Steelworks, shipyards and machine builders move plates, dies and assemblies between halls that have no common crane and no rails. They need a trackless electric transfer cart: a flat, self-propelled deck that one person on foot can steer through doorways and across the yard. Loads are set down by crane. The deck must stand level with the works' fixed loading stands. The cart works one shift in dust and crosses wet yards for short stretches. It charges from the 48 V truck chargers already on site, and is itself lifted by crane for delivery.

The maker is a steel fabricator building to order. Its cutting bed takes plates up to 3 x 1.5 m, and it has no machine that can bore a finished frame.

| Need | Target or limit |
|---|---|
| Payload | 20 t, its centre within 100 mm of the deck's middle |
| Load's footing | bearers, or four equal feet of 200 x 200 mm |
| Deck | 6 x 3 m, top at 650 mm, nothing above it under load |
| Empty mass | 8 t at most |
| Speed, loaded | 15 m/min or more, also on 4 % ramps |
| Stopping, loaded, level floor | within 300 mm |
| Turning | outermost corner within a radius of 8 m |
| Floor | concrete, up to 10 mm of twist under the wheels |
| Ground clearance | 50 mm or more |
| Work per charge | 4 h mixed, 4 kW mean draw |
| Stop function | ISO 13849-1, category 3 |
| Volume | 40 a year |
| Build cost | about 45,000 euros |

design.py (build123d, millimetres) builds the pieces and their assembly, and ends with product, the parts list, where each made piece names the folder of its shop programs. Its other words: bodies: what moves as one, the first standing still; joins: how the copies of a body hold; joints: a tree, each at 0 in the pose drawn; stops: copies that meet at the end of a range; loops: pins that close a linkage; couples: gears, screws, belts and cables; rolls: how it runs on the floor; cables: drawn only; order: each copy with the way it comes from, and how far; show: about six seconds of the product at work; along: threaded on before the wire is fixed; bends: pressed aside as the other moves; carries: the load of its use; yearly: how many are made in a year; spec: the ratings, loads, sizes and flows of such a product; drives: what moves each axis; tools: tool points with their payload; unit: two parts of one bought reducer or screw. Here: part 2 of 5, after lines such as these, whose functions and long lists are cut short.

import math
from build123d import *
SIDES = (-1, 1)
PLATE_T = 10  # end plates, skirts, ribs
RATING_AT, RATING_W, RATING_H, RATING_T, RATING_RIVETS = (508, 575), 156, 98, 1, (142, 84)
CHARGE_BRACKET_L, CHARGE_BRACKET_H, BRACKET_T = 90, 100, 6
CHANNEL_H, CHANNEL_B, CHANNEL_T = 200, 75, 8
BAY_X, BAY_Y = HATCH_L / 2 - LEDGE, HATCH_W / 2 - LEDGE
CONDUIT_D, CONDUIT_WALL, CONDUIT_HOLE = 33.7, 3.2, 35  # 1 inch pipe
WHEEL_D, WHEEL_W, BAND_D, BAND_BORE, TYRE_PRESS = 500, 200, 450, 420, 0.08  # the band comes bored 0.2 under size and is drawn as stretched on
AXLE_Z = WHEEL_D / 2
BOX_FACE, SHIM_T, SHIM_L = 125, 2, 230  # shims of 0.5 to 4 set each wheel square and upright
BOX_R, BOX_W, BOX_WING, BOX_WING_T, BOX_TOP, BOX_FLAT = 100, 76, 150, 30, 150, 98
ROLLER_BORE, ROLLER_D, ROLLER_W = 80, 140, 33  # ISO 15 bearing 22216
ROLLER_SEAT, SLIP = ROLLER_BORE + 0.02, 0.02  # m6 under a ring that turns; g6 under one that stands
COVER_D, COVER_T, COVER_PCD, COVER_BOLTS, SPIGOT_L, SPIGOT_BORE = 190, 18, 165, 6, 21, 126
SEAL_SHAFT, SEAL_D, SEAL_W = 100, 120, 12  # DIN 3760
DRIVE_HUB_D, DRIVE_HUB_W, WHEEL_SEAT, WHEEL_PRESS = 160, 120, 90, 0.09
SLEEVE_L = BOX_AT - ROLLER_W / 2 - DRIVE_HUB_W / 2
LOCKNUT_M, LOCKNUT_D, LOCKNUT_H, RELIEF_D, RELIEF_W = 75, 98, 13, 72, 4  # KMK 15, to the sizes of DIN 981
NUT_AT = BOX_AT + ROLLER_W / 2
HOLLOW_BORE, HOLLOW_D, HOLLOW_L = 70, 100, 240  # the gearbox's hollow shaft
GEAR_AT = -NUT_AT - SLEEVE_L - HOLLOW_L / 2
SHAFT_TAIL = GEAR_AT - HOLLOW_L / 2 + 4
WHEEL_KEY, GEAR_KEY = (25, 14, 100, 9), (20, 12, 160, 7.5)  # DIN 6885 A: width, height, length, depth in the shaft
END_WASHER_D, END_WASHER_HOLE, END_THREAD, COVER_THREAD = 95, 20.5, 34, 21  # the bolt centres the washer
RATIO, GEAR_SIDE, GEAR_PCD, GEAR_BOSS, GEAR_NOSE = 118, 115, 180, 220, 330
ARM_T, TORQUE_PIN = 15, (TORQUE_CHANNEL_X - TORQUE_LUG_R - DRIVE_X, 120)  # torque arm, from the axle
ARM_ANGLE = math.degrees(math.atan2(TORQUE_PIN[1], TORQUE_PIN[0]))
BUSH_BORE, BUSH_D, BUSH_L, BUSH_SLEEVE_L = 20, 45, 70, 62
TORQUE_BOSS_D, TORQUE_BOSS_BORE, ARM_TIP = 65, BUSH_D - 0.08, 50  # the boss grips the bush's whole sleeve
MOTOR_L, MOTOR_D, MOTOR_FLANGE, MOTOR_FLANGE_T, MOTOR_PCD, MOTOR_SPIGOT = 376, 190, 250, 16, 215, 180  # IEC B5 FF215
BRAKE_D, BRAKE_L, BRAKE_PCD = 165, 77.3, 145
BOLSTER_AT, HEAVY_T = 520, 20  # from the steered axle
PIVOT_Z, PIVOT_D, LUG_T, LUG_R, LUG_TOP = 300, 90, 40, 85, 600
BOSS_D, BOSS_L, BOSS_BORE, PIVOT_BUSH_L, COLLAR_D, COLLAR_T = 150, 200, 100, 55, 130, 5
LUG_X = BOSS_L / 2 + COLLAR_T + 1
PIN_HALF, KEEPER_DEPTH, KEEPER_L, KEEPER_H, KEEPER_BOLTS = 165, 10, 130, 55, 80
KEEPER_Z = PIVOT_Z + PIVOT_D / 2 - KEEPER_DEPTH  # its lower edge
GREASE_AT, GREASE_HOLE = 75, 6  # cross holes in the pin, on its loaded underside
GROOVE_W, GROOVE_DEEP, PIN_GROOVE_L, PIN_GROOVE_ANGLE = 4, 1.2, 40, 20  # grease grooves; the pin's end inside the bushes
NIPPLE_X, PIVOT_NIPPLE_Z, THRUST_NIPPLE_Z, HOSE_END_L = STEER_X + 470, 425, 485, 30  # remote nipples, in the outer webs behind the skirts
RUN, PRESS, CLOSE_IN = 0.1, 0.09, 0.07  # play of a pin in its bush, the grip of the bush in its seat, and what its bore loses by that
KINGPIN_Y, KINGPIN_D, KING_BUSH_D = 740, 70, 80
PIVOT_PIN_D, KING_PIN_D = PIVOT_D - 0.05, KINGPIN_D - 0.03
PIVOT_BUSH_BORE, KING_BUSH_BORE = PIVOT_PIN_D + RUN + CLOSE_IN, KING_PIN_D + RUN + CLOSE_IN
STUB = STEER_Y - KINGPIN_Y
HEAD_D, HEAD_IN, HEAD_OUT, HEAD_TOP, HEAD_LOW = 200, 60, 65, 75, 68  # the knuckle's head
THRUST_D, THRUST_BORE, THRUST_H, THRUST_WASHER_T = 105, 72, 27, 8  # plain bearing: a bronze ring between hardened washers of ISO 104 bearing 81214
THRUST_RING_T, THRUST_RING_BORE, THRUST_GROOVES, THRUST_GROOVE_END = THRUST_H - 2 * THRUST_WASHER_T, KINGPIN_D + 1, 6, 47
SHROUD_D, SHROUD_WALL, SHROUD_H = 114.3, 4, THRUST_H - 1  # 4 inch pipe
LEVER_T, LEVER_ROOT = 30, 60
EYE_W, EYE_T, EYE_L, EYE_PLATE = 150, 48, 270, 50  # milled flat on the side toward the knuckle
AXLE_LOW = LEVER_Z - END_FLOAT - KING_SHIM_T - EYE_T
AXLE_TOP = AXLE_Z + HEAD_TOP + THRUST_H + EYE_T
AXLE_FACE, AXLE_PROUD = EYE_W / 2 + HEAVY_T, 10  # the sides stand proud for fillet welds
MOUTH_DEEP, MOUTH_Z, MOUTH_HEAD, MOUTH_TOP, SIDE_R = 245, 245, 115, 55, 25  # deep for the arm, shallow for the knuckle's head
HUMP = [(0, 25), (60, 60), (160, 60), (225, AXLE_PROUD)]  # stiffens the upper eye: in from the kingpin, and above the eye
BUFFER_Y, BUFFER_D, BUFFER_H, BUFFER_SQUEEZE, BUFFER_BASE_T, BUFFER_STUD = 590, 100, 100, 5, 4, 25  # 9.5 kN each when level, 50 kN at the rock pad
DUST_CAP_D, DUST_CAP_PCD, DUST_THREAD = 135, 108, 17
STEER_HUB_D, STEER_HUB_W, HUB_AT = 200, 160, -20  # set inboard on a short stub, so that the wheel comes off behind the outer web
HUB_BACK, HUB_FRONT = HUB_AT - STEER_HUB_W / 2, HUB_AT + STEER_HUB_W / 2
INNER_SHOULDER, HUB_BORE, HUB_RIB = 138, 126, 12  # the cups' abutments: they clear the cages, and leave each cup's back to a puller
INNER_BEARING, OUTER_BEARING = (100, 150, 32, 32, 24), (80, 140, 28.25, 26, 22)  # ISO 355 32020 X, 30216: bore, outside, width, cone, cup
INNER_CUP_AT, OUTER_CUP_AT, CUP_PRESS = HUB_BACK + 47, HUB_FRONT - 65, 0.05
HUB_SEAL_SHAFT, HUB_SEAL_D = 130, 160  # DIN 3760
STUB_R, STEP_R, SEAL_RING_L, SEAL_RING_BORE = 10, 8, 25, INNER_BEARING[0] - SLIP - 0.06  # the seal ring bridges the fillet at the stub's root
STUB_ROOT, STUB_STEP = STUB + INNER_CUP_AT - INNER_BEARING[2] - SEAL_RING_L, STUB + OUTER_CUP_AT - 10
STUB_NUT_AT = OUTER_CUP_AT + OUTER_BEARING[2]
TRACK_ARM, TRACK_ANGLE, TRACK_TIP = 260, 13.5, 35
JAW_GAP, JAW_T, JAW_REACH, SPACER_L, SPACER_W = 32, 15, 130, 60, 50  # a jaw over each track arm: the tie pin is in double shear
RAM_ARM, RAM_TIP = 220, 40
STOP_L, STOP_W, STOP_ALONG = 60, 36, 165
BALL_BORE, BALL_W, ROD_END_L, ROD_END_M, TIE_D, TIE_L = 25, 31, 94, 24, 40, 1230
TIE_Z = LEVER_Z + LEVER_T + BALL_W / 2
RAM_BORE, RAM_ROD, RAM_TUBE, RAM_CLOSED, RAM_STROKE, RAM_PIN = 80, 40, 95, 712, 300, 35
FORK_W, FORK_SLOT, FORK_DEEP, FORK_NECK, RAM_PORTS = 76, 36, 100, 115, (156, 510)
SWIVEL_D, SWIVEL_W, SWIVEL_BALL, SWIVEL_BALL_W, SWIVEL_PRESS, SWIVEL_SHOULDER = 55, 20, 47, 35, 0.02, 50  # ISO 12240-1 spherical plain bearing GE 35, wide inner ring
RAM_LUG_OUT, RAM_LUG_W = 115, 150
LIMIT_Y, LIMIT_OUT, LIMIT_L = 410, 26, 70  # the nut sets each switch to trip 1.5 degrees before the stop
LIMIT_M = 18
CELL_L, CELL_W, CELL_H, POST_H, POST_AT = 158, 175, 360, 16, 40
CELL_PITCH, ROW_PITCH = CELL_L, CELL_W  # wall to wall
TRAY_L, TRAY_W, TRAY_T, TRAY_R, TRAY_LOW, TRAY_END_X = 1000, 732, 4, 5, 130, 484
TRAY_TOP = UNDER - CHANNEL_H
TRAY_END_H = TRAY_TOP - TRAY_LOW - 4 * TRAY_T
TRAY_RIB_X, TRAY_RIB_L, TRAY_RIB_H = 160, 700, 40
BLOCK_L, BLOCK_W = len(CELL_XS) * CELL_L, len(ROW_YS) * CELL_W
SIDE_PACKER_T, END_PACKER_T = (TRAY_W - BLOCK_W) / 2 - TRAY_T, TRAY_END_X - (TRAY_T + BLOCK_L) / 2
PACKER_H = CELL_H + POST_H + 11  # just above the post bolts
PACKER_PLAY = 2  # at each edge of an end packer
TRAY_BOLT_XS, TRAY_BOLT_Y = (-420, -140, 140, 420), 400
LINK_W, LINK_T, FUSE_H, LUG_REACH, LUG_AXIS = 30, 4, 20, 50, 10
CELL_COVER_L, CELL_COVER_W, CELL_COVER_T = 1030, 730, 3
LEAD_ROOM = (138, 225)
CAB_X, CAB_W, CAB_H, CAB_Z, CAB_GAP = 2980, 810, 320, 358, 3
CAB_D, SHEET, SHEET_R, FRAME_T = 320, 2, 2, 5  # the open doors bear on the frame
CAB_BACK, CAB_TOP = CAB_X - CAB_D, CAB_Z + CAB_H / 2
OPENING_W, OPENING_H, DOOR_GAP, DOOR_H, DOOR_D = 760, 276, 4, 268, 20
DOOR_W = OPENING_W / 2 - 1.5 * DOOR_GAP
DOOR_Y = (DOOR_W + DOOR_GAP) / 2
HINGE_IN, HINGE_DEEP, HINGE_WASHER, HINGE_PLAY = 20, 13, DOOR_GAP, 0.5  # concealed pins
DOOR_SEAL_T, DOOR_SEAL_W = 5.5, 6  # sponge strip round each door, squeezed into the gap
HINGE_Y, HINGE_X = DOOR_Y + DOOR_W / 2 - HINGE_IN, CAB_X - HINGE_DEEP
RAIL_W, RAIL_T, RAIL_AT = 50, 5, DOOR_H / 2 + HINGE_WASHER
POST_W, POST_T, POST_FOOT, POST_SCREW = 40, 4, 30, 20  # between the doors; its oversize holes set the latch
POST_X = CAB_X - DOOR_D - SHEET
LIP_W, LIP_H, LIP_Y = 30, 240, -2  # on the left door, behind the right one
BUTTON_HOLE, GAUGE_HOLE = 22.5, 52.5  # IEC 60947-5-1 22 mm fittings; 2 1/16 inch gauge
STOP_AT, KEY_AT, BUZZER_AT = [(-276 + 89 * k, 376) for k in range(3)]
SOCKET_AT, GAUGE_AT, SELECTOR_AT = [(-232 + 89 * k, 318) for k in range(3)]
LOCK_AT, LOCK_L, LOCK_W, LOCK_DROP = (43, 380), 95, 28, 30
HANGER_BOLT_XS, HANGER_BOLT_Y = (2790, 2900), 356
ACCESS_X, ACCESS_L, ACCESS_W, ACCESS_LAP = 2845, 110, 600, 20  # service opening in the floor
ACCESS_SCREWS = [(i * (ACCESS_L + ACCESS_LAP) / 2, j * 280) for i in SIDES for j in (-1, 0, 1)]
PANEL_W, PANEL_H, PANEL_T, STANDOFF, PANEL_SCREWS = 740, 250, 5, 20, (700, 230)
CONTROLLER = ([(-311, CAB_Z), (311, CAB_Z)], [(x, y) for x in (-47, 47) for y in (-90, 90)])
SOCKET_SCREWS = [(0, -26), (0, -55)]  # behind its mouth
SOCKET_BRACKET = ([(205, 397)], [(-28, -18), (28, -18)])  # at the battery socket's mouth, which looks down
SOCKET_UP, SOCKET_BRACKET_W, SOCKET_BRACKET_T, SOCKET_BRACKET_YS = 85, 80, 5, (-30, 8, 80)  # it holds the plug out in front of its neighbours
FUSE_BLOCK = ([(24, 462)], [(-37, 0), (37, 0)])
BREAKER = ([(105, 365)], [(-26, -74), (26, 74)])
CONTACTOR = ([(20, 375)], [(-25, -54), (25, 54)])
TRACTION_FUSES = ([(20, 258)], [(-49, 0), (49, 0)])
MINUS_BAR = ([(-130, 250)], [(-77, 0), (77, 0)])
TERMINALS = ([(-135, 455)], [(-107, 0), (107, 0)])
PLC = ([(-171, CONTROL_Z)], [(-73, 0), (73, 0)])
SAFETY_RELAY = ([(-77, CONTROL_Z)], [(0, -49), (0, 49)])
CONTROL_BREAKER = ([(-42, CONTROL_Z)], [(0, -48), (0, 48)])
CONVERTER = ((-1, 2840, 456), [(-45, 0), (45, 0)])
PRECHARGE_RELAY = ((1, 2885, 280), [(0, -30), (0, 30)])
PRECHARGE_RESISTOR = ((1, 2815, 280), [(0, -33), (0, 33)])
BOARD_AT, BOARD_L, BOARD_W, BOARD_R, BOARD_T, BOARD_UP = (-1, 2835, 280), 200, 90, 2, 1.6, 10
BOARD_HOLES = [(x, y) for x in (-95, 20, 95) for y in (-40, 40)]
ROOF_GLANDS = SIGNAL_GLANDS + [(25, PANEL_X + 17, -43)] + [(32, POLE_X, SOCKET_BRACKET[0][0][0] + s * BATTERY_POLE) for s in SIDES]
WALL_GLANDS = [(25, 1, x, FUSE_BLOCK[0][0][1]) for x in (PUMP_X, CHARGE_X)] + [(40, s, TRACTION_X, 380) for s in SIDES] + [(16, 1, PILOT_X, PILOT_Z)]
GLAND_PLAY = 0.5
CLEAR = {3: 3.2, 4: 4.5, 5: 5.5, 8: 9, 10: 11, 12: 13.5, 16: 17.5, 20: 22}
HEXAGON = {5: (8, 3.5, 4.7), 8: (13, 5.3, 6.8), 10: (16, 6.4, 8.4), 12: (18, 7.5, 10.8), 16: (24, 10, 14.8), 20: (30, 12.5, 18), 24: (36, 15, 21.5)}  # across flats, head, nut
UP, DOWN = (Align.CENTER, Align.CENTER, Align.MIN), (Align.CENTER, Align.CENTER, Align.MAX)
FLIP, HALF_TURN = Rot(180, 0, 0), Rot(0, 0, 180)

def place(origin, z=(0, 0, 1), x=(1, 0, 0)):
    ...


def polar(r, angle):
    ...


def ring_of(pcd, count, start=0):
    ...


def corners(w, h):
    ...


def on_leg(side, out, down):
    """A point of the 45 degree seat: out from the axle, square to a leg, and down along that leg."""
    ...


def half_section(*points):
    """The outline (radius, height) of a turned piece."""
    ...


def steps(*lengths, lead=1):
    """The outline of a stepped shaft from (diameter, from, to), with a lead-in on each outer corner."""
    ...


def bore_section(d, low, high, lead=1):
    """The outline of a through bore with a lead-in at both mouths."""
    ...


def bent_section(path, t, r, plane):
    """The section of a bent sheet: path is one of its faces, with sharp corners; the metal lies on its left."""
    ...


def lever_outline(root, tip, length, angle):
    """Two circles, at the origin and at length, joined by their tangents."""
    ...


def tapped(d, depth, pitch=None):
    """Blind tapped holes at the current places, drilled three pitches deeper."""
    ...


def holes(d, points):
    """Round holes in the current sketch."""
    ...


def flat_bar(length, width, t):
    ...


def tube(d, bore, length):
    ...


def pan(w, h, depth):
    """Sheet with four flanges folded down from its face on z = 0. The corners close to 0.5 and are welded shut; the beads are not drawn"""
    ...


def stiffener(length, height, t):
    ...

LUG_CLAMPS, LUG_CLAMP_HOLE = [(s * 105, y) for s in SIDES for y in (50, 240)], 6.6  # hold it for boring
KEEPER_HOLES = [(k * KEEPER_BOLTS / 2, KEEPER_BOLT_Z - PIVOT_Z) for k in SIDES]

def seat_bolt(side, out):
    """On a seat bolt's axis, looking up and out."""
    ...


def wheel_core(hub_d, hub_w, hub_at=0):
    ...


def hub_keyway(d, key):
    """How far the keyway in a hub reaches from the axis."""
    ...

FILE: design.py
def make_drive_wheel():
    with BuildPart() as wheel:
        add(wheel_core(DRIVE_HUB_D, DRIVE_HUB_W))
        revolve(bore_section(WHEEL_SEAT, -DRIVE_HUB_W / 2, DRIVE_HUB_W / 2), Axis.Z, mode=Mode.SUBTRACT)
        Box(hub_keyway(WHEEL_SEAT, WHEEL_KEY), WHEEL_KEY[0], DRIVE_HUB_W, align=(Align.MIN, Align.CENTER, Align.CENTER), mode=Mode.SUBTRACT)
    return wheel.part


COVER_HOLES = ring_of(COVER_PCD, COVER_BOLTS)


def make_steer_wheel():
    inner, outer, rib = (INNER_BEARING[1] - CUP_PRESS) / 2, (OUTER_BEARING[1] - CUP_PRESS) / 2, OUTER_CUP_AT - HUB_RIB
    seal, behind_seal = (HUB_SEAL_D - CUP_PRESS) / 2, HUB_BACK + SEAL_W
    with BuildPart() as wheel:
        add(wheel_core(STEER_HUB_D, STEER_HUB_W, HUB_AT))
        seats = half_section((0, HUB_BACK), (seal + 1, HUB_BACK), (seal, HUB_BACK + 1), (seal, behind_seal), (inner + 1, behind_seal), (inner, behind_seal + 1),
                             (inner, INNER_CUP_AT), (INNER_SHOULDER / 2, INNER_CUP_AT), (INNER_SHOULDER / 2, rib),
                             (HUB_BORE / 2, rib), (HUB_BORE / 2, OUTER_CUP_AT), (outer, OUTER_CUP_AT), (outer, HUB_FRONT - 1), (outer + 1, HUB_FRONT), (0, HUB_FRONT))
        revolve(seats, Axis.Z, mode=Mode.SUBTRACT)
        with Locations((0, 0, HUB_FRONT)), Locations(*COVER_HOLES):
            tapped(10, COVER_THREAD)
    return wheel.part


def box_outline(stock=0):
    """The bearing box from the side; stock lies on the two faces that seat."""
    face, under = BOX_FACE + stock, BOX_FACE - BOX_WING_T
    right = [on_leg(1, under, 0), on_leg(1, under, BOX_WING), on_leg(1, face, BOX_WING), (face * math.sqrt(2) - BOX_TOP, BOX_TOP)]
    with BuildSketch() as outline:
        Circle(BOX_R)
        Polygon(*right, *[(-x, y) for x, y in right[::-1]], align=None)
        with Locations((0, -BOX_FLAT)):
            Rectangle(BOX_R, BOX_R, align=(Align.CENTER, Align.MAX), mode=Mode.SUBTRACT)
        fillet([v for v in outline.vertices() if v.Y > 0 and math.hypot(v.X, v.Y) < BOX_R + 1], 5)  # under the wings
    return outline.sketch


def make_bearing_box():
    with BuildPart() as box:
        extrude(box_outline(), amount=BOX_W / 2, both=True)
        revolve(bore_section(ROLLER_D, -BOX_W / 2, BOX_W / 2), Axis.Z, mode=Mode.SUBTRACT)
        with Locations(Pos(0, 0, BOX_W / 2), FLIP * Pos(0, 0, BOX_W / 2)), Locations(*COVER_HOLES):
            tapped(10, COVER_THREAD)
        with Locations(*[seat_bolt(s, BOX_FACE) for s in SIDES]):
            Hole(CLEAR[20] / 2, BOX_WING_T)
        with Locations(place((0, -BOX_FLAT, 0), (0, -1, 0))):  # grease way
            Hole(10 / 2, 9)
            Hole(9 / 2, BOX_FLAT / 2)
    return box.part


def cover():
    """Flange and spigot of a bearing cover; the flange bears on z = 0."""
    with BuildPart() as disc:
        revolve(steps((ROLLER_D - RUN, -SPIGOT_L, 0), (COVER_D, 0, COVER_T)), Axis.Z)
        Cylinder(SPIGOT_BORE / 2, SPIGOT_L, align=DOWN, mode=Mode.SUBTRACT)
        with Locations(*COVER_HOLES):
            Hole(CLEAR[10] / 2)
    return disc.part


def make_blind_cover():
    return cover()


def make_seal_cover():
    seat, lip = SEAL_D / 2, SEAL_SHAFT / 2 + 1
    with BuildPart() as disc:
        add(cover())
        revolve(half_section((0, 0), (seat + 1, 0), (seat, 1), (seat, SEAL_W + 0.5), (lip, SEAL_W + 0.5), (lip, COVER_T), (0, COVER_T)), Axis.Z, mode=Mode.SUBTRACT)
    return disc.part


def make_spacer_sleeve():
    with BuildPart() as sleeve:
        revolve(steps((SEAL_SHAFT, 0, SLEEVE_L)), Axis.Z)
        revolve(bore_section(ROLLER_BORE + RUN, 0, SLEEVE_L), Axis.Z, mode=Mode.SUBTRACT)
    return sleeve.part


def nut_thread(shoulder):
    """Relief and thread for a locknut that bears at shoulder."""
    return (RELIEF_D, shoulder - 1, shoulder - 1 + RELIEF_W), (LOCKNUT_M, shoulder - 1 + RELIEF_W, shoulder + LOCKNUT_H + 3.5)


KEYS = ((WHEEL_KEY, WHEEL_SEAT, 0), (GEAR_KEY, HOLLOW_BORE, GEAR_AT))


def key_place(key, d, at):
    return place((d / 2 - key[3], 0, at), (1, 0, 0), (0, 0, 1))


def make_drive_shaft():
    shoulder, hub = GEAR_AT + HOLLOW_L / 2 + 2, DRIVE_HUB_W / 2
    with BuildPart() as shaft:
        revolve(steps((HOLLOW_BORE - 0.03, SHAFT_TAIL, shoulder), (ROLLER_SEAT, shoulder, ROLLER_W - NUT_AT), (SEAL_SHAFT, ROLLER_W - NUT_AT, -hub),
                      (WHEEL_SEAT + WHEEL_PRESS, -hub, hub - 2), (ROLLER_SEAT, hub - 2, NUT_AT - 1), *nut_thread(NUT_AT)), Axis.Z)
        for key, d, at in KEYS:
            with BuildSketch(Plane(key_place(key, d, at))):
                SlotOverall(key[2], key[0])
            extrude(amount=key[1], mode=Mode.SUBTRACT)
        with Locations(Pos(0, 0, SHAFT_TAIL) * FLIP):
            tapped(20, END_THREAD)
    return shaft.part


def make_end_washer():
    return tube(END_WASHER_D, END_WASHER_HOLE, HEAVY_T)


GEAR_HOLES = ring_of(GEAR_PCD, 6)


def make_torque_arm():
    with BuildPart() as arm:
        with BuildSketch():
            add(lever_outline(GEAR_BOSS / 2 + 8, ARM_TIP, math.hypot(*TORQUE_PIN), ARM_ANGLE))
            holes(HOLLOW_D + 20, [(0, 0)])
            holes(CLEAR[16], GEAR_HOLES)
            holes(TORQUE_BOSS_D + 0.2, [TORQUE_PIN])
        extrude(amount=ARM_T)
    return arm.part


def make_torque_boss():
    half = BUSH_SLEEVE_L / 2
    with BuildPart() as boss:
        revolve(steps((TORQUE_BOSS_D, -half, half)), Axis.Z)
        revolve(bore_section(TORQUE_BOSS_BORE, -half, half), Axis.Z, mode=Mode.SUBTRACT)
    return boss.part


# ================================================================ steered axle
def make_axle_side():
    low, high = AXLE_LOW + EYE_T, AXLE_TOP - EYE_T
    end = [(KINGPIN_Y, AXLE_LOW - AXLE_PROUD), (KINGPIN_Y, low), (KINGPIN_Y - MOUTH_DEEP, low), (KINGPIN_Y - MOUTH_DEEP, MOUTH_Z), (KINGPIN_Y - MOUTH_HEAD, MOUTH_Z),
           (KINGPIN_Y - MOUTH_TOP, high), (KINGPIN_Y, high), *[(KINGPIN_Y - inward, AXLE_TOP + up) for inward, up in HUMP]]
    with BuildPart() as plate:
        with BuildSketch() as outline:
            Polygon(*end, *[(-y, z) for y, z in end[::-1]], align=None)
            fillet([v for v in outline.vertices() if abs(v.X) < KINGPIN_Y - 1], SIDE_R)
            holes(BOSS_D + 0.2, [(0, PIVOT_Z)])
            holes(LIMIT_M, [(s * LIMIT_Y, TIE_Z) for s in SIDES])
        extrude(amount=HEAVY_T)
    return plate.part


def make_axle_cover():
    return flat_bar(EYE_W, 2 * (KINGPIN_Y - EYE_L), HEAVY_T)


DUST_HOLES = ring_of(DUST_CAP_PCD, 4, 45)


def eye_outline():
    with BuildSketch() as outline:
        Circle(EYE_W / 2)
        Rectangle(EYE_W, EYE_L, align=(Align.CENTER, Align.MAX))
    return outline.sketch


def make_kingpin_eye():
    with BuildPart() as eye:
        extrude(eye_outline(), amount=EYE_T)
        Hole(KING_BUSH_D / 2)
        with Locations((0, 0, EYE_T)):
            Cone(KING_BUSH_D / 2, KING_BUSH_D / 2 + 1, 1, align=DOWN, mode=Mode.SUBTRACT)
            with Locations(*DUST_HOLES):
                tapped(8, DUST_THREAD)
    return eye.part


def make_pivot_boss():
    half = BOSS_L / 2
    with BuildPart() as boss:
        revolve(steps((BOSS_D, -half, half)), Axis.Z)
        revolve(bore_section(BOSS_BORE, -half, half), Axis.Z, mode=Mode.SUBTRACT)
    return boss.part


def make_pivot_bush():
    with BuildPart() as bush:
        revolve(steps((BOSS_BORE + PRESS, -PIVOT_BUSH_L, 0), (COLLAR_D, 0, COLLAR_T)), Axis.Z)
        revolve(bore_section(PIVOT_BUSH_BORE, -PIVOT_BUSH_L, COLLAR_T), Axis.Z, mode=Mode.SUBTRACT)
    return bush.part


GROOVE_OUT = GROOVE_W / 2 - GROOVE_DEEP  # a round groove's centre, off the face that it lies in
PIN_GROOVE_R = PIVOT_PIN_D / 2 + GROOVE_OUT
PIN_GROOVES = [polar(PIN_GROOVE_R, k * PIN_GROOVE_ANGLE - 90) for k in (-1, 0, 1)]


def pin_groove():
    """What a ball mill cuts along the pin."""
    with BuildPart() as groove:
        with BuildSketch(Plane.YZ):
            SlotCenterToCenter(PIN_GROOVE_L, GROOVE_W, rotation=90)
            split(bisect_by=Plane.YZ)
        revolve(axis=Axis.Z)
    return groove.part


def make_pivot_pin():
    with BuildPart() as pin:
        revolve(steps((PIVOT_PIN_D, -PIN_HALF, PIN_HALF), lead=2), Axis.Z)
        with Locations((0, KEEPER_Z - PIVOT_Z, LUG_X + LUG_T - 0.5)):
            Box(PIVOT_D, PIVOT_D, PLATE_T + 1, align=(Align.CENTER, Align.MIN, Align.MIN), mode=Mode.SUBTRACT)
        with Locations(Pos(0, 0, PIN_HALF), FLIP * Pos(0, 0, PIN_HALF)):
            Cylinder(10 / 2, 9, align=DOWN, mode=Mode.SUBTRACT)
            Cylinder(9 / 2, PIN_HALF - GREASE_AT + 6, align=DOWN, mode=Mode.SUBTRACT)
        for at in (-GREASE_AT, GREASE_AT):  # three grooves and one that joins them: grease leaves them only across the loaded bronze
            with BuildSketch(Plane.XZ.rotated((0, 0, -PIN_GROOVE_ANGLE - 90))), Locations((PIN_GROOVE_R, at)):
                Circle(GROOVE_W / 2)
            revolve(axis=Axis.Z, revolution_arc=2 * PIN_GROOVE_ANGLE, mode=Mode.SUBTRACT)
            with Locations(place((0, -PIVOT_D / 2, at), (0, -1, 0))):
                Hole(GREASE_HOLE / 2, PIVOT_D / 2)
            with Locations(*[(x, y, at) for x, y in PIN_GROOVES]):
                add(pin_groove(), mode=Mode.SUBTRACT)
    return pin.part


def make_keeper_plate():
    with BuildPart() as keeper:
        with BuildSketch():
            with Locations((0, KEEPER_Z - PIVOT_Z)):
                RectangleRounded(KEEPER_L, KEEPER_H, 5, align=(Align.CENTER, Align.MIN))
            holes(CLEAR[12], KEEPER_HOLES)
        extrude(amount=PLATE_T)
    return keeper.part


def knuckle_blank():
    """The knuckle as turned."""
    inner, outer, nut = INNER_BEARING[0] - SLIP, OUTER_BEARING[0] - SLIP, STUB + STUB_NUT_AT
    with BuildPart() as blank:
        revolve(steps((HEAD_D, -HEAD_IN, HEAD_OUT), (HUB_SEAL_SHAFT, HEAD_OUT, STUB_ROOT), (inner, STUB_ROOT, STUB_STEP), (outer, STUB_STEP, nut - 1), *nut_thread(nut)), Axis.Z)
        for shoulder, radius in ((HEAD_OUT, STEP_R), (STUB_ROOT, STUB_R), (STUB_STEP, STEP_R)):
            fillet(blank.edges().filter_by(GeomType.CIRCLE).filter_by_position(Axis.Z, shoulder - 0.1, shoulder + 0.1).sort_by(SortBy.RADIUS)[0], radius)
    return blank.part


def make_knuckle():
    """The stub axle runs along z, the kingpin along y."""
    with BuildPart() as knuckle:
        add(knuckle_blank())
        with Locations(place((0, HEAD_TOP, 0), (0, 1, 0)), place((0, -HEAD_LOW, 0), (0, -1, 0))):
            Box(HEAD_D, HEAD_D, HEAD_D, align=UP, mode=Mode.SUBTRACT)
        with Locations(place((0, HEAD_TOP, 0), (0, 1, 0))):
            Hole(KINGPIN_D / 2)
            Cone(KINGPIN_D / 2, KINGPIN_D / 2 + 1, 1, align=DOWN, mode=Mode.SUBTRACT)
        Cylinder(16 / 2, HEAD_IN, align=DOWN, mode=Mode.SUBTRACT)  # set screw
    return knuckle.part


def make_seal_ring():
    """Shrunk on against the stub's shoulder: the inner cone abuts it, and the hub seal runs on it."""
    r = SEAL_RING_BORE / 2
    with BuildPart() as ring:
        revolve(steps((HUB_SEAL_SHAFT, 0, SEAL_RING_L)), Axis.Z)
        revolve(half_section((0, 0), (r + STUB_R, 0), (r, STUB_R), (r, SEAL_RING_L - 1), (r + 1, SEAL_RING_L), (0, SEAL_RING_L)), Axis.Z, mode=Mode.SUBTRACT)
    return ring.part


KINGPIN_FLAT, KINGPIN_FLAT_L = KINGPIN_D / 2 - 2, 24


def make_kingpin():
    with BuildPart() as pin:
        revolve(steps((KING_PIN_D, AXLE_LOW - AXLE_Z + 2, AXLE_TOP - AXLE_Z - 2), lead=2), Axis.Z)
        with Locations((0, -KINGPIN_FLAT, 0)):
            Box(KINGPIN_D, KINGPIN_D, KINGPIN_FLAT_L, align=(Align.CENTER, Align.MAX, Align.CENTER), mode=Mode.SUBTRACT)
    return pin.part


def make_kingpin_bush():
    with BuildPart() as bush:
        revolve(steps((KING_BUSH_D + PRESS, 1, EYE_T - 1)), Axis.Z)
        revolve(bore_section(KING_BUSH_BORE, 1, EYE_T - 1), Axis.Z, mode=Mode.SUBTRACT)
        with PolarLocations(0, 2, angular_range=180):  # grooves that lead the grease on to the thrust bearing
            Box(KINGPIN_D + 2 * GROOVE_DEEP, GROOVE_W, EYE_T, align=UP, mode=Mode.SUBTRACT)
    return bush.part


def make_thrust_ring():
    """Floats between the two hardened washers, with grease grooves in both faces."""
    with BuildPart() as ring:
        revolve(steps((THRUST_D, 0, THRUST_RING_T), lead=0.5), Axis.Z)
        revolve(bore_section(THRUST_RING_BORE, 0, THRUST_RING_T), Axis.Z, mode=Mode.SUBTRACT)
        with Locations((0, 0, -GROOVE_OUT), (0, 0, THRUST_RING_T + GROOVE_OUT)), PolarLocations(THRUST_GROOVE_END, THRUST_GROOVES):
            Cylinder(GROOVE_W / 2, THRUST_D / 4, rotation=(0, 90, 0), align=DOWN, mode=Mode.SUBTRACT)
            Sphere(GROOVE_W / 2, rotation=(0, 90, 0), mode=Mode.SUBTRACT)
    return ring.part


def make_thrust_shroud():
    """Keeps the grease in the thrust bearing and the dirt out."""
    return tube(SHROUD_D, SHROUD_D - 2 * SHROUD_WALL, SHROUD_H)


def make_dust_cap():
    with BuildPart() as cap:
        with BuildSketch():
            Circle(DUST_CAP_D / 2)
            holes(CLEAR[8], DUST_HOLES)
            holes(10, [(0, 0)])
        extrude(amount=BRACKET_T)
    return cap.part


def make_track_arm():
    with BuildPart() as arm:
        with BuildSketch():
            add(lever_outline(LEVER_ROOT, TRACK_TIP, TRACK_ARM, 0))
            holes(KINGPIN_D + 3, [(0, 0)])
            holes(BALL_BORE, [(TRACK_ARM, 0)])
        extrude(amount=LEVER_T)
    return arm.part


RAM_ARM_END = polar(RAM_ARM, 180 + TRACK_ANGLE)
ARM_CLAMPS = [polar(160, 180 + TRACK_ANGLE), polar(110, 180 + TRACK_ANGLE), (110, 0)]  # hold it for boring
SWIVEL_DEEP = (LEVER_T + SWIVEL_W) / 2


def swivel_seat(at):
    """The seat of a spherical bearing, in the middle of a lever's thickness."""
    r = (SWIVEL_D - SWIVEL_PRESS) / 2
    with Locations((*at, LEVER_T)):
        CounterBoreHole(SWIVEL_SHOULDER / 2, r, SWIVEL_DEEP)
        Cone(r, r + 1, 1, align=DOWN, mode=Mode.SUBTRACT)


def make_steering_arm():
    """Track arm and the cylinder's lever in one plate."""
    with BuildPart() as arm:
        with BuildSketch():
            add(lever_outline(LEVER_ROOT, TRACK_TIP, TRACK_ARM, 0))
            add(lever_outline(LEVER_ROOT, RAM_TIP, RAM_ARM, 180 + TRACK_ANGLE))
            holes(KINGPIN_D + 3, [(0, 0)])
            holes(BALL_BORE, [(TRACK_ARM, 0)])
            holes(LUG_CLAMP_HOLE, ARM_CLAMPS)
        extrude(amount=LEVER_T)
        swivel_seat(RAM_ARM_END)
    return arm.part


def make_jaw_spacer():
    return flat_bar(SPACER_L, SPACER_W, JAW_GAP)


def make_arm_jaw():
    with BuildPart() as jaw:
        with BuildSketch():
            Circle(TRACK_TIP)
            Rectangle(JAW_REACH, 2 * TRACK_TIP, align=(Align.MAX, Align.CENTER))
            holes(BALL_BORE, [(0, 0)])
        extrude(amount=JAW_T)
    return jaw.part


def make_steering_stop():
    return flat_bar(STOP_L, STOP_W, HEAVY_T)


def make_cylinder_lug():
    with BuildPart() as lug:
        with BuildSketch():
            add(lever_outline(RAM_LUG_W / 2, RAM_TIP, RAM_LUG_OUT, 180))
            Rectangle(RAM_LUG_W, 2 * RAM_LUG_W, align=(Align.MIN, Align.CENTER), mode=Mode.SUBTRACT)
        extrude(amount=LEVER_T)
        swivel_seat((-RAM_LUG_OUT, 0))
    return lug.part


TIE_THREAD = 42


def make_tie_rod():
    with BuildPart() as rod:
        Cylinder(TIE_D / 2, TIE_L)
        with Locations(Pos(0, 0, TIE_L / 2), FLIP * Pos(0, 0, TIE_L / 2)):
            tapped(ROD_END_M, TIE_THREAD, 2)
    return rod.part


TIE_GRIP = JAW_T + JAW_GAP + LEVER_T + 0.5  # the nut tightens on the shoulder, not on the jaw
TIE_PIN_L, TIE_HEAD_D, TIE_HEAD_H, TIE_HEAD_FLATS = 110, 38, 10, 32


def make_tie_pin():
    with BuildPart() as pin:
        revolve(steps((20, -TIE_PIN_L, -TIE_GRIP - 4), (16.4, -TIE_GRIP - 4, -TIE_GRIP), (BALL_BORE - 0.02, -TIE_GRIP, 0), (TIE_HEAD_D, 0, TIE_HEAD_H)), Axis.Z)
        with Locations(*[(k * (TIE_HEAD_FLATS + 10) / 2, 0, 0) for k in SIDES]):
            Box(10, TIE_HEAD_D, TIE_HEAD_H, align=UP, mode=Mode.SUBTRACT)
    return pin.part


# ================================================================ battery
def make_battery_tray():
    wall, rim, top = TRAY_W / 2, BAY_Y + CHANNEL_B, TRAY_TOP - TRAY_LOW - TRAY_T
    path = [(-rim, top), (-wall, top), (-wall, 0), (wall, 0), (wall, top), (rim, top)]
    with BuildPart() as tray:
        extrude(bent_section(path, TRAY_T, TRAY_R, Plane.YZ), amount=TRAY_L / 2, both=True)
        with Locations(*[(x, s * TRAY_BOLT_Y, top) for x in TRAY_BOLT_XS for s in SIDES]):
            Hole(CLEAR[12] / 2, 2 * TRAY_T)
        with GridLocations(4 * CELL_PITCH, 2 * ROW_PITCH, 2, 2):  # drains
            Hole(10, 2 * TRAY_T)
    return tray.part


def tray_section(t, play=0):
    with BuildPart() as plate:
        with BuildSketch() as outline:
            Rectangle(TRAY_W - 2 * (TRAY_T + play), TRAY_END_H, align=(Align.CENTER, Align.MIN))
            chamfer(outline.vertices().group_by(Axis.Y)[0], 8)
        extrude(amount=t)
    return plate.part


def make_tray_end():
    return tray_section(TRAY_T)


def make_tray_rib():
    return stiffener(TRAY_RIB_L, TRAY_RIB_H, PLATE_T)


def make_side_packer():
    """Packs the cells tight; it hangs on the end packers, clear of the bend in the floor."""
    with BuildPart() as sheet:
        with BuildSketch(), Locations((0, PACKER_H)):
            Rectangle(BLOCK_L, PACKER_H - 2 * TRAY_R, align=(Align.CENTER, Align.MAX))
            Rectangle(TRAY_L, PACKER_H - TRAY_END_H, align=(Align.CENTER, Align.MAX))
        extrude(amount=SIDE_PACKER_T)
    return sheet.part


def make_end_packer():
    return tray_section(END_PACKER_T, PACKER_PLAY)


def make_cell_cover():
    """Lies on the side packers, between the bare links and the steel hatch."""
    with BuildPart() as sheet:
        with BuildSketch():
            RectangleRounded(CELL_COVER_L, CELL_COVER_W, 10)
            with Locations(*[(CELL_COVER_L / 2, s * CELL_COVER_W / 2) for s in SIDES]):  # room for the two leads
                RectangleRounded(2 * LEAD_ROOM[0], 2 * LEAD_ROOM[1], 10, mode=Mode.SUBTRACT)
        extrude(amount=CELL_COVER_T)
    return sheet.part


def link(span):
    with BuildPart() as bar:
        with BuildSketch():
            SlotCenterToCenter(span, LINK_W)
            holes(CLEAR[10], [(k * span / 2, 0) for k in SIDES])
        extrude(amount=LINK_T)
    return bar.part


def make_cell_link():
    return link(CELL_PITCH - 2 * POST_AT)


def make_row_link():
    return link(ROW_PITCH)


# ================================================================ cabinet
SHELL_D = CAB_D - FRAME_T  # from the back to the front frame
PANEL_HOLES = corners(*PANEL_SCREWS)
GEAR_ON_WALLS = (CONVERTER, PRECHARGE_RELAY, PRECHARGE_RESISTOR)


def make_cabinet_shell():
    """Back and side walls; the back lies on z = 0."""
    path = [(-CAB_W / 2, SHELL_D), (-CAB_W / 2, 0), (CAB_W / 2, 0), (CAB_W / 2, SHELL_D)]
    with BuildPart() as shell:
        extrude(bent_section(path, SHEET, SHEET_R, Plane.XZ), amount=CAB_H / 2 - SHEET, both=True)
        with Locations(*PANEL_HOLES):
            Hole(CLEAR[5] / 2, 2 * SHEET)
        for d, side, x, z in WALL_GLANDS:
            with Locations(Plane.YZ.offset(side * CAB_W / 2)), Locations((z - CAB_Z, x - CAB_BACK)):
                Hole((d + GLAND_PLAY) / 2, 2 * SHEET)
        for d, units in ((5, GEAR_ON_WALLS), (3, [(BOARD_AT, BOARD_HOLES)])):
            for (side, x, z), screws in units:
                with Locations(Plane.YZ.offset(side * CAB_W / 2)), Locations(*[(z + side * dz - CAB_Z, x + dx - CAB_BACK) for dx, dz in screws]):
                    Hole((d + GLAND_PLAY) / 2, 2 * SHEET)
    return shell.part


def cabinet_plate():
    with BuildPart() as plate:
        with BuildSketch() as outline:
            Rectangle(SHELL_D, CAB_W, align=(Align.MIN, Align.CENTER))
            fillet(outline.vertices().group_by(Axis.X)[0], SHEET + SHEET_R)
        extrude(amount=SHEET)
    return plate.part


def make_cabinet_floor():
    with BuildPart() as plate:
        add(cabinet_plate())
        with BuildSketch(), Locations((ACCESS_X - CAB_BACK, 0)):
            RectangleRounded(ACCESS_L, ACCESS_W, 8)
            with Locations(*ACCESS_SCREWS):
                Circle(3.4 / 2)
        extrude(amount=SHEET, mode=Mode.SUBTRACT)
    return plate.part


def make_floor_cover():
    with BuildPart() as plate:
        with BuildSketch():
            RectangleRounded(ACCESS_L + 2 * ACCESS_LAP, ACCESS_W + 2 * ACCESS_LAP, 5)
            holes(CLEAR[4], ACCESS_SCREWS)
        extrude(amount=SHEET)
    return plate.part

def make_cabinet_roof():
    with BuildPart() as plate:
        add(cabinet_plate())
        with Locations(*[(x - CAB_BACK, s * HANGER_BOLT_Y) for x in HANGER_BOLT_XS for s in SIDES]):
            Hole(CLEAR[10] / 2)  # oversize, to line the cabinet up in its opening
        for d, x, y in ROOF_GLANDS:
            with Locations((x - CAB_BACK, y)):
                Hole((d + GLAND_PLAY) / 2)
    return plate.part


def make_cabinet_frame():
    with BuildPart() as frame:
        with BuildSketch():
            Rectangle(CAB_W, CAB_H)
            RectangleRounded(OPENING_W, OPENING_H, 3, mode=Mode.SUBTRACT)
        extrude(amount=FRAME_T)
    return frame.part


RAIL_HOLES = [(HINGE_X - CAB_X + FRAME_T, s * HINGE_Y) for s in SIDES] + [(POST_X - POST_SCREW - CAB_X + FRAME_T, 0)]


def make_door_rail():
    with BuildPart() as rail:
        with BuildSketch():
            Rectangle(RAIL_W, CAB_W - 2 * SHEET, align=(Align.MAX, Align.CENTER))
            holes(5, RAIL_HOLES)
        extrude(amount=RAIL_T)
    return rail.part


def make_door_post():
    path = [(-POST_FOOT, -RAIL_AT), (0, -RAIL_AT), (0, RAIL_AT), (-POST_FOOT, RAIL_AT)]
    with BuildPart() as post:
        extrude(bent_section(path, POST_T, POST_T, Plane.XZ), amount=POST_W / 2, both=True)
        with Locations((-POST_SCREW, 0)):
            Hole(6.6 / 2)
    return post.part


def door(side, fittings):
    with BuildPart() as leaf:
        add(pan(DOOR_W, DOOR_H, DOOR_D))
        with Locations(Plane.XZ), Locations((side * (HINGE_Y - DOOR_Y), -HINGE_DEEP)):
            Hole(6.4 / 2)
        for d, (y, z) in fittings:
            with Locations((y - side * DOOR_Y, z - CAB_Z)):
                Hole(d / 2, 2 * SHEET)
    return leaf.part


def make_left_door():
    return door(-1, [(BUTTON_HOLE, at) for at in (STOP_AT, KEY_AT, BUZZER_AT, SOCKET_AT, SELECTOR_AT)] + [(GAUGE_HOLE, GAUGE_AT)])


def make_right_door():
    return door(1, [(BUTTON_HOLE, LOCK_AT)])


def make_door_seal(side):
    """All round the left door; the right one has none where the two meet."""
    with BuildPart() as strip:
        with BuildSketch(Plane.XY.offset(-SHEET)):
            RectangleRounded(DOOR_W + 2 * DOOR_SEAL_T, DOOR_H + 2 * DOOR_SEAL_T, DOOR_GAP)
            Rectangle(DOOR_W, DOOR_H, mode=Mode.SUBTRACT)
            if side > 0:
                with Locations((DOOR_SEAL_T - DOOR_GAP - DOOR_W / 2, 0)):
                    Rectangle(DOOR_W, 2 * DOOR_H, align=(Align.MAX, Align.CENTER), mode=Mode.SUBTRACT)
        extrude(amount=-DOOR_SEAL_W)
    return strip.part


def make_door_lip():
    return flat_bar(LIP_W, LIP_H, SHEET)


def screw_places(*units):
    """Where the screws of units stand on the mounting plate, from its middle."""
    return [(y + dy, z + dz - CAB_Z) for places, screws in units for y, z in places for dy, dz in screws]


GEAR_ON_PANEL = (CONTROLLER, BREAKER, CONTACTOR, TRACTION_FUSES, MINUS_BAR, TERMINALS, PLC, SAFETY_RELAY, CONTROL_BREAKER, FUSE_BLOCK)


def make_mounting_plate():
    with BuildPart() as plate:
        with BuildSketch():
            RectangleRounded(PANEL_W, PANEL_H, 5)
            holes(CLEAR[5], PANEL_HOLES)
            holes(5, screw_places(*GEAR_ON_PANEL, SOCKET_BRACKET))
        extrude(amount=PANEL_T)
    return plate.part


SOCKET_HOLES = [(x, -y) for x, y in SOCKET_SCREWS]


def socket_bracket_blank():
    """The bracket as bent."""
    (toe, riser, tip), top = SOCKET_BRACKET_YS, SOCKET_UP - SOCKET_BRACKET_T
    with BuildPart() as bracket:
        extrude(bent_section([(toe, 0), (riser, 0), (riser, top), (tip, top)], SOCKET_BRACKET_T, SOCKET_BRACKET_T, Plane.YZ), amount=SOCKET_BRACKET_W / 2, both=True)
        with Locations(*SOCKET_BRACKET[1]):
            Hole(CLEAR[5] / 2)
    return bracket.part


def make_socket_bracket():
    with BuildPart() as bracket:
        add(socket_bracket_blank())
        with Locations(*SOCKET_HOLES):
            Hole(5 / 2)
    return bracket.part


def make_relay_board():
    with BuildPart() as board:
        with BuildSketch():
            RectangleRounded(BOARD_L, BOARD_W, BOARD_R)
            holes(CLEAR[3], BOARD_HOLES)
        extrude(amount=BOARD_T)
    return board.part


# ================================================================ bought: fasteners
def hexagon(flats, height):
    with BuildPart() as prism:
        revolve(half_section((0, 0), (flats / 2, 0), (flats * 0.6, flats * 0.07), (flats * 0.6, height - flats * 0.07), (flats / 2, height), (0, height)), Axis.Z)
        with BuildSketch():
            RegularPolygon(flats / 2, 6, major_radius=False)
        extrude(amount=height, mode=Mode.INTERSECT)
    return prism.part


def shank(d, length):
    tip = min(0.6, d * 0.12)
    return half_section((0, -length), (d / 2 - tip, -length), (d / 2, tip - length), (d / 2, 0), (0, 0))


def make_bolt(d, length):  # ISO 4017
    with BuildPart() as bolt:
        add(hexagon(*HEXAGON[d][:2]))
        revolve(shank(d, length), Axis.Z)
    return bolt.part


def make_nut(d, flats=None, height=None):  # ISO 4032, or a thin nut of the sizes given
    with BuildPart() as nut:
        add(hexagon(flats or HEXAGON[d][0], height or HEXAGON[d][2]))
        Hole(d / 2)
    return nut.part


def make_lock_nut(d):  # ISO 7040
    flats, _, height = HEXAGON[d]
    with BuildPart() as nut:
        add(hexagon(flats, height))
        with Locations((0, 0, height)):
            Cone(0.47 * flats, 0.4 * flats, 0.3 * d, align=UP)
        Hole(d / 2)
    return nut.part


def make_cap_screw(d, length):  # ISO 4762
    head, key = {3: (5.5, 2.5), 4: (7, 3), 5: (8.5, 4), 8: (13, 6)}[d]
    with BuildPart() as screw:
        Cylinder(head / 2, d, align=UP)
        chamfer(screw.edges().sort_by(Axis.Z)[-1], d / 10)
        revolve(shank(d, length), Axis.Z)
        with BuildSketch(Plane.XY.offset(d)):
            RegularPolygon(key / 2, 6, major_radius=False)
        extrude(amount=-0.55 * d, mode=Mode.SUBTRACT)
    return screw.part


def make_tapping_screw():  # 4.2 x 9.5, pan head
    with BuildPart() as screw:
        revolve(half_section((0, -9.5), (0.4, -9.5), (2.1, -6.1), (2.1, 0), (4, 0), (4, 2), (2.6, 3.5), (0, 3.5)), Axis.Z)
        with Locations((0, 0, 3.5)), PolarLocations(0, 2, angular_range=180):
            Box(4.4, 0.9, 2, align=DOWN, mode=Mode.SUBTRACT)
    return screw.part


def make_set_screw():  # ISO 4026 M16 x 25
    with BuildPart() as screw:
        revolve(shank(16, 25), Axis.Z)
        with BuildSketch():
            RegularPolygon(4, 6, major_radius=False)
        extrude(amount=-10, mode=Mode.SUBTRACT)
    return screw.part


def make_hinge_screw():  # ISO 7379 6 x 10, M5
    with BuildPart() as screw:
        revolve(steps((5, -9.5, 0), (6, 0, 10), (10, 10, 14.5), lead=0.2), Axis.Z)
        with BuildSketch(Plane.XY.offset(14.5)):
            RegularPolygon(1.5, 6, major_radius=False)
        extrude(amount=-2.4, mode=Mode.SUBTRACT)
    return screw.part


def make_rivet():  # 3 mm, as set
    grip = PLATE_T + RATING_T
    with BuildPart() as rivet:
        Cylinder(3 / 2, grip, align=DOWN)
        with Locations(Pos(), FLIP * Pos(0, 0, grip)):
            Cone(2.6, 0.9, 1.8, align=UP)
    return rivet.part


def make_eye_bolt():  # DIN 580 M10
    with BuildPart() as bolt:
        revolve(shank(10, 17), Axis.Z)
        revolve(half_section((0, 0), (12.5, 0), (12.5, 3.6), (2.8, 8), (0, 8)), Axis.Z)
        with Locations(Location((0, 0, 22.5), (90, 0, 0))):
            Torus(17.5, 5)
    return bolt.part


def make_grease_nipple():  # DIN 71412 A M10 x 1
    with BuildPart() as nipple:
        add(hexagon(11, 3))
        revolve(shank(10, 5.5), Axis.Z)
        revolve(half_section((0, 3), (3, 3), (2.45, 4.4), (2.45, 5.8), (3.25, 6.8), (3.25, 7.9), (1.6, 10.5), (0, 10.5)), Axis.Z)
    return nipple.part


def make_angled_nipple():  # DIN 71412 C M10 x 1; the head points along -y
    with BuildPart() as nipple:
        add(hexagon(11, 14))
        revolve(shank(10, 5.5), Axis.Z)
        with BuildSketch(Plane.XY.offset(9)):
            Polygon((0, -13), (1.6, -13), (3.25, -10.4), (3.25, -9.3), (2.45, -8.3), (2.45, -6.9), (3, -5.5), (3, 0), (0, 0), align=None)
        revolve(axis=Axis((0, 0, 9), (0, 1, 0)))
    return nipple.part


def make_grease_hose_end():  # M10 x 1, with a swivel ferrule
    with BuildPart() as end:
        add(hexagon(12, 10))
        revolve(shank(10, 5.5), Axis.Z)
        Cylinder(5.5, HOSE_END_L, align=UP)
        Hole(3 / 2)
    return end.part


def make_key(key):  # DIN 6885 A
    with BuildPart() as bar:
        with BuildSketch():
            SlotOverall(key[2], key[0])
        extrude(amount=key[1])
    return bar.part


def make_locknut():
    with BuildPart() as nut:
        revolve(half_section((LOCKNUT_M / 2, 0), (LOCKNUT_D / 2 - 4, 0), (LOCKNUT_D / 2, 3), (LOCKNUT_D / 2, LOCKNUT_H), (LOCKNUT_M / 2, LOCKNUT_H)), Axis.Z)
        with PolarLocations(LOCKNUT_D / 2, 4):
            Box(7, 8, LOCKNUT_H, align=UP, mode=Mode.SUBTRACT)
    return nut.part


CLEVIS_L, CROSS_Z = 85, -(FORK_W + FORK_SLOT) / 4  # a spring pin locks it in the fork, so that the bearing does the turning
CROSS_HOLE = place((0, 0, CROSS_Z - FORK_W / 2), (0, 1, 0))


def make_clevis_pin():
    with BuildPart() as pin:
        revolve(steps((RAM_PIN - 0.05, -CLEVIS_L, 0), (50, 0, 8), lead=1.5), Axis.Z)
        with Locations(CROSS_HOLE):
            Hole(8 / 2)
    return pin.part


def make_spring_pin():  # ISO 8752 8 x 70
    with BuildPart() as pin:
        revolve(steps((8, -35, 35), lead=0.6), Axis.Z)
        Hole(2.5)
    return pin.part


# ================================================================ bought: bearings, seals, tyres
def make_tyre_band():
    with BuildPart() as band:
        Cylinder(BAND_D / 2, WHEEL_W)
        revolve(bore_section(BAND_BORE, -WHEEL_W / 2, WHEEL_W / 2), Axis.Z, mode=Mode.SUBTRACT)
    return band.part


def make_tread():
    side, crown = WHEEL_W / 2, WHEEL_D / 2
    with BuildPart() as tread:
        with BuildSketch(Plane.XZ) as section:
            Polygon((BAND_D / 2, -side), (crown, 3 - side), (crown, side - 3), (BAND_D / 2, side), align=None)
            fillet(section.vertices().group_by(Axis.X)[-1], 6)
        revolve(axis=Axis.Z)
    return tread.part


ROLLER_RACE = 64  # radius of the spherical raceway


def make_roller_outer_ring():
    with BuildPart() as ring:
        revolve(steps((ROLLER_D, -ROLLER_W / 2, ROLLER_W / 2), lead=1.5), Axis.Z)
        Sphere(ROLLER_RACE, mode=Mode.SUBTRACT)
    return ring.part


def make_roller_inner_ring():
    """With its two rows of rollers, drawn as rings"""
    half = ROLLER_W / 2
    with BuildPart() as ring:
        Sphere(ROLLER_RACE - 0.04)
        Box(ROLLER_D, ROLLER_D, ROLLER_W - 5, mode=Mode.INTERSECT)
        revolve(half_section((51, -1.5), (ROLLER_RACE, -1.5), (ROLLER_RACE, 1.5), (51, 1.5)), Axis.Z, mode=Mode.SUBTRACT)
        Cylinder(48, ROLLER_W)
        revolve(bore_section(ROLLER_BORE, -half, half, 1.5), Axis.Z, mode=Mode.SUBTRACT)
    return ring.part


def raceway(size, z):
    return size[1] * 0.414 + z * math.tan(math.radians(16))


def make_taper_cup(size):
    """The cup's back lies on z = 0."""
    r, width = size[1] / 2, size[4]
    with BuildPart() as cup:
        revolve(half_section((raceway(size, 0), 0), (r - 1.5, 0), (r, 1.5), (r, width), (raceway(size, width), width)), Axis.Z)
    return cup.part


def make_taper_cone(size):
    """With its rollers, drawn as a ring"""
    r, back, front = size[0] / 2, size[2], size[2] - size[3]
    low, high = front + 2, size[4] - 1
    with BuildPart() as cone:
        revolve(half_section((r, front), (r + 8, front), (r + 8, low), (raceway(size, low) - 0.04, low), (raceway(size, high) - 0.04, high),
                             (r + 16, high + 1), (r + 16, back), (r + 1.5, back), (r, back - 1.5)), Axis.Z)
    return cone.part


def make_rock_buffer():
    """Hangs from its base, whose back lies on z = 0; drawn at its free length."""
    with BuildPart() as block:
        with Locations((0, 0, -BUFFER_BASE_T)):
            Cylinder(BUFFER_D / 2, BUFFER_H - BUFFER_BASE_T, align=DOWN)
        fillet(block.edges().sort_by(Axis.Z)[0], 8)
    return block.part


def make_buffer_base():
    with BuildPart() as base:
        revolve(steps((BUFFER_D, -BUFFER_BASE_T, 0), (12, 0, BUFFER_STUD), lead=0.6), Axis.Z)
    return base.part


def make_shaft_seal(d, outside):  # DIN 3760 A; the air side lies on z = 0
    r, big = d / 2, outside / 2
    with BuildPart() as seal:
        revolve(half_section((r + 2.6, 0), (big - 0.7, 0), (big, 1.2), (big, SEAL_W), (big - 2.6, SEAL_W), (big - 2.6, 3.4), (r + 3.6, 3.4),
                             (r + 4, SEAL_W - 0.6), (r + 2.8, SEAL_W - 0.6), (r, 8.6), (r + 2.5, 3.4)), Axis.Z)
    return seal.part


def make_torque_bush():
    with BuildPart() as bush:
        Cylinder(BUSH_D / 2, BUSH_SLEEVE_L)
        Cylinder(16, BUSH_L)
        Hole(BUSH_BORE / 2 + 0.2)
    return bush.part


def make_grommet(hole, bore, lip, wall, barb=None):
    """barb: the lip that is pushed through the hole, where it is the smaller."""
    with BuildPart() as grommet:
        revolve(steps((barb or lip, -3, 0), (hole, 0, wall), (lip, wall, wall + 3), lead=0.5), Axis.Z)
        Hole(bore / 2)
    return grommet.part


def make_conduit_bush():
    with BuildPart() as bush:
        revolve(steps((CONDUIT_D - 2 * CONDUIT_WALL + 0.06, -15, 0), (CONDUIT_D, 0, 3), lead=0.5), Axis.Z)
        revolve(bore_section(23, -15, 3), Axis.Z, mode=Mode.SUBTRACT)
    return bush.part


# ================================================================ bought: drive
MOTOR_HOLES, BRAKE_HOLES = ring_of(MOTOR_PCD, 4, 45), ring_of(BRAKE_PCD, 3, 90)
BULL_GEAR, MOTOR_SHAFT, MOTOR_SHAFT_L, BRAKE_BORE, BRAKE_AIR = 120, 28, 60, 30, 0.3
TERMINAL_BOX_AT, TERMINAL_BOX = 170, (110, 55, 110)


def make_gearbox_case():
    """The output runs along z, the input along x."""
    with BuildPart() as case:
        with BuildSketch() as outline:
            Polygon((-150, -140), (150, -140), (290, -105), (290, 115), (150, 165), (-150, 165), align=None)
            fillet(outline.vertices().group_by(Axis.X)[0], 70)
        extrude(amount=GEAR_SIDE - 15, both=True)
        Cylinder(GEAR_BOSS / 2, 2 * GEAR_SIDE)
        with Locations(*[(x, 0, 0) for x in (165, 235)]):  # caps of the first two stages
            Cylinder(30, 2 * GEAR_SIDE - 18)
        with Locations((40, 165, 0)):  # inspection cover
            Box(170, 12, 130)
        with Locations(Plane.YZ.offset(GEAR_NOSE)):
            Cylinder(90, 50, align=DOWN)
            Cylinder(MOTOR_FLANGE / 2, 24, align=DOWN)
            Hole(MOTOR_SPIGOT / 2, 5)
            Hole(64.2 / 2, 20)
            Hole(50.2 / 2, GEAR_NOSE)
            with Locations(*MOTOR_HOLES):
                Hole(12 / 2, 24)
        Cylinder(BULL_GEAR + 8, 160, mode=Mode.SUBTRACT)
        with Locations((175, 0, 0)):
            Box(200, 180, 160, mode=Mode.SUBTRACT)
        Hole(HOLLOW_D / 2 + 0.05)
        with Locations(Pos(0, 0, GEAR_SIDE), FLIP * Pos(0, 0, GEAR_SIDE)), Locations(*GEAR_HOLES):
            Hole(16 / 2, 30)
    return case.part


def make_gearbox_output():
    with BuildPart() as shaft:
        Cylinder(HOLLOW_D / 2, HOLLOW_L)
        Cylinder(BULL_GEAR, 60)
        Cylinder(HOLLOW_D / 2 + 15, 159.8)
        Hole(HOLLOW_BORE / 2)
        Box(hub_keyway(HOLLOW_BORE, GEAR_KEY), GEAR_KEY[0], HOLLOW_L, align=(Align.MIN, Align.CENTER, Align.CENTER), mode=Mode.SUBTRACT)
    return shaft.part


def make_gearbox_input():
    """Along z, from the motor's flange face."""
    tip = BULL_GEAR + 0.1 - GEAR_NOSE
    with BuildPart() as shaft:
        revolve(half_section((0, tip), (14, tip), (30, tip + 35), (25, tip + 35), (25, -70), (32, -70), (32, -55.1), (25, -55.1), (25, -19.9), (32, -19.9), (32, -6), (0, -6)), Axis.Z)
        Cylinder(MOTOR_SHAFT / 2, MOTOR_SHAFT_L + 2, align=DOWN, mode=Mode.SUBTRACT)
        Box(MOTOR_SHAFT / 2 + 3.3, 8, MOTOR_SHAFT_L + 2, align=(Align.MIN, Align.CENTER, Align.MAX), mode=Mode.SUBTRACT)
    return shaft.part


def make_motor_stator():
    r = MOTOR_D / 2
    with BuildPart() as stator:
        revolve(half_section((0, -4), (MOTOR_SPIGOT / 2 - 0.02, -4), (MOTOR_SPIGOT / 2 - 0.02, 0), (MOTOR_FLANGE / 2, 0), (MOTOR_FLANGE / 2, MOTOR_FLANGE_T), (75, MOTOR_FLANGE_T), (75, 66),
                             (r, 74), (r, 285), (r + 2, 285), (r + 2, 345), (r, 345), (r, MOTOR_L - 4), (r - 4, MOTOR_L), (0, MOTOR_L)), Axis.Z)
        with Locations((0, r - 5 + TERMINAL_BOX[1] / 2, TERMINAL_BOX_AT)):
            Box(TERMINAL_BOX[0], TERMINAL_BOX[1] + 10, TERMINAL_BOX[2])
        with Locations((0, 0, 80)):
            Cylinder(61, 260, align=UP, mode=Mode.SUBTRACT)
        Hole(35.1 / 2)
        with Locations(*MOTOR_HOLES):
            Hole(CLEAR[12] / 2, MOTOR_FLANGE_T)
        with Locations((0, 0, MOTOR_L)), Locations(*BRAKE_HOLES):
            Hole(8 / 2, 18)
    return stator.part


def make_motor_rotor():
    """Armature, commutator and shaft, with a key at each end."""
    with BuildPart() as rotor:
        revolve(steps((MOTOR_SHAFT, -MOTOR_SHAFT_L, 0), (35, 0, 80.1), (120, 80.1, 270), (80, 270, 339.9),
                      (35, 339.9, MOTOR_L + 11), (BRAKE_BORE, MOTOR_L + 11, MOTOR_L + 44), lead=0.5), Axis.Z)
        for d, at, length in ((MOTOR_SHAFT, -32, 45), (BRAKE_BORE, MOTOR_L + 26, 25)):
            with Locations((0, 0, at)):
                Box(d / 2 + 3, 8, length, align=(Align.MIN, Align.CENTER, Align.CENTER))
    return rotor.part


def make_brake_body():
    """Flange, armature plate and coil body on three sleeves."""
    with BuildPart() as body:
        Cylinder(BRAKE_D / 2, BRAKE_L, align=UP)
        chamfer(body.edges().sort_by(Axis.Z)[-1], 1.5)
        with Locations((0, 0, 11)):
            Cylinder(BRAKE_D / 2, 11, align=UP, mode=Mode.SUBTRACT)
            with Locations(*BRAKE_HOLES):
                Cylinder(6.5, 11, align=UP)
        Hole(24.5)
        with Locations(*BRAKE_HOLES):
            Hole(4.2)
    return body.part
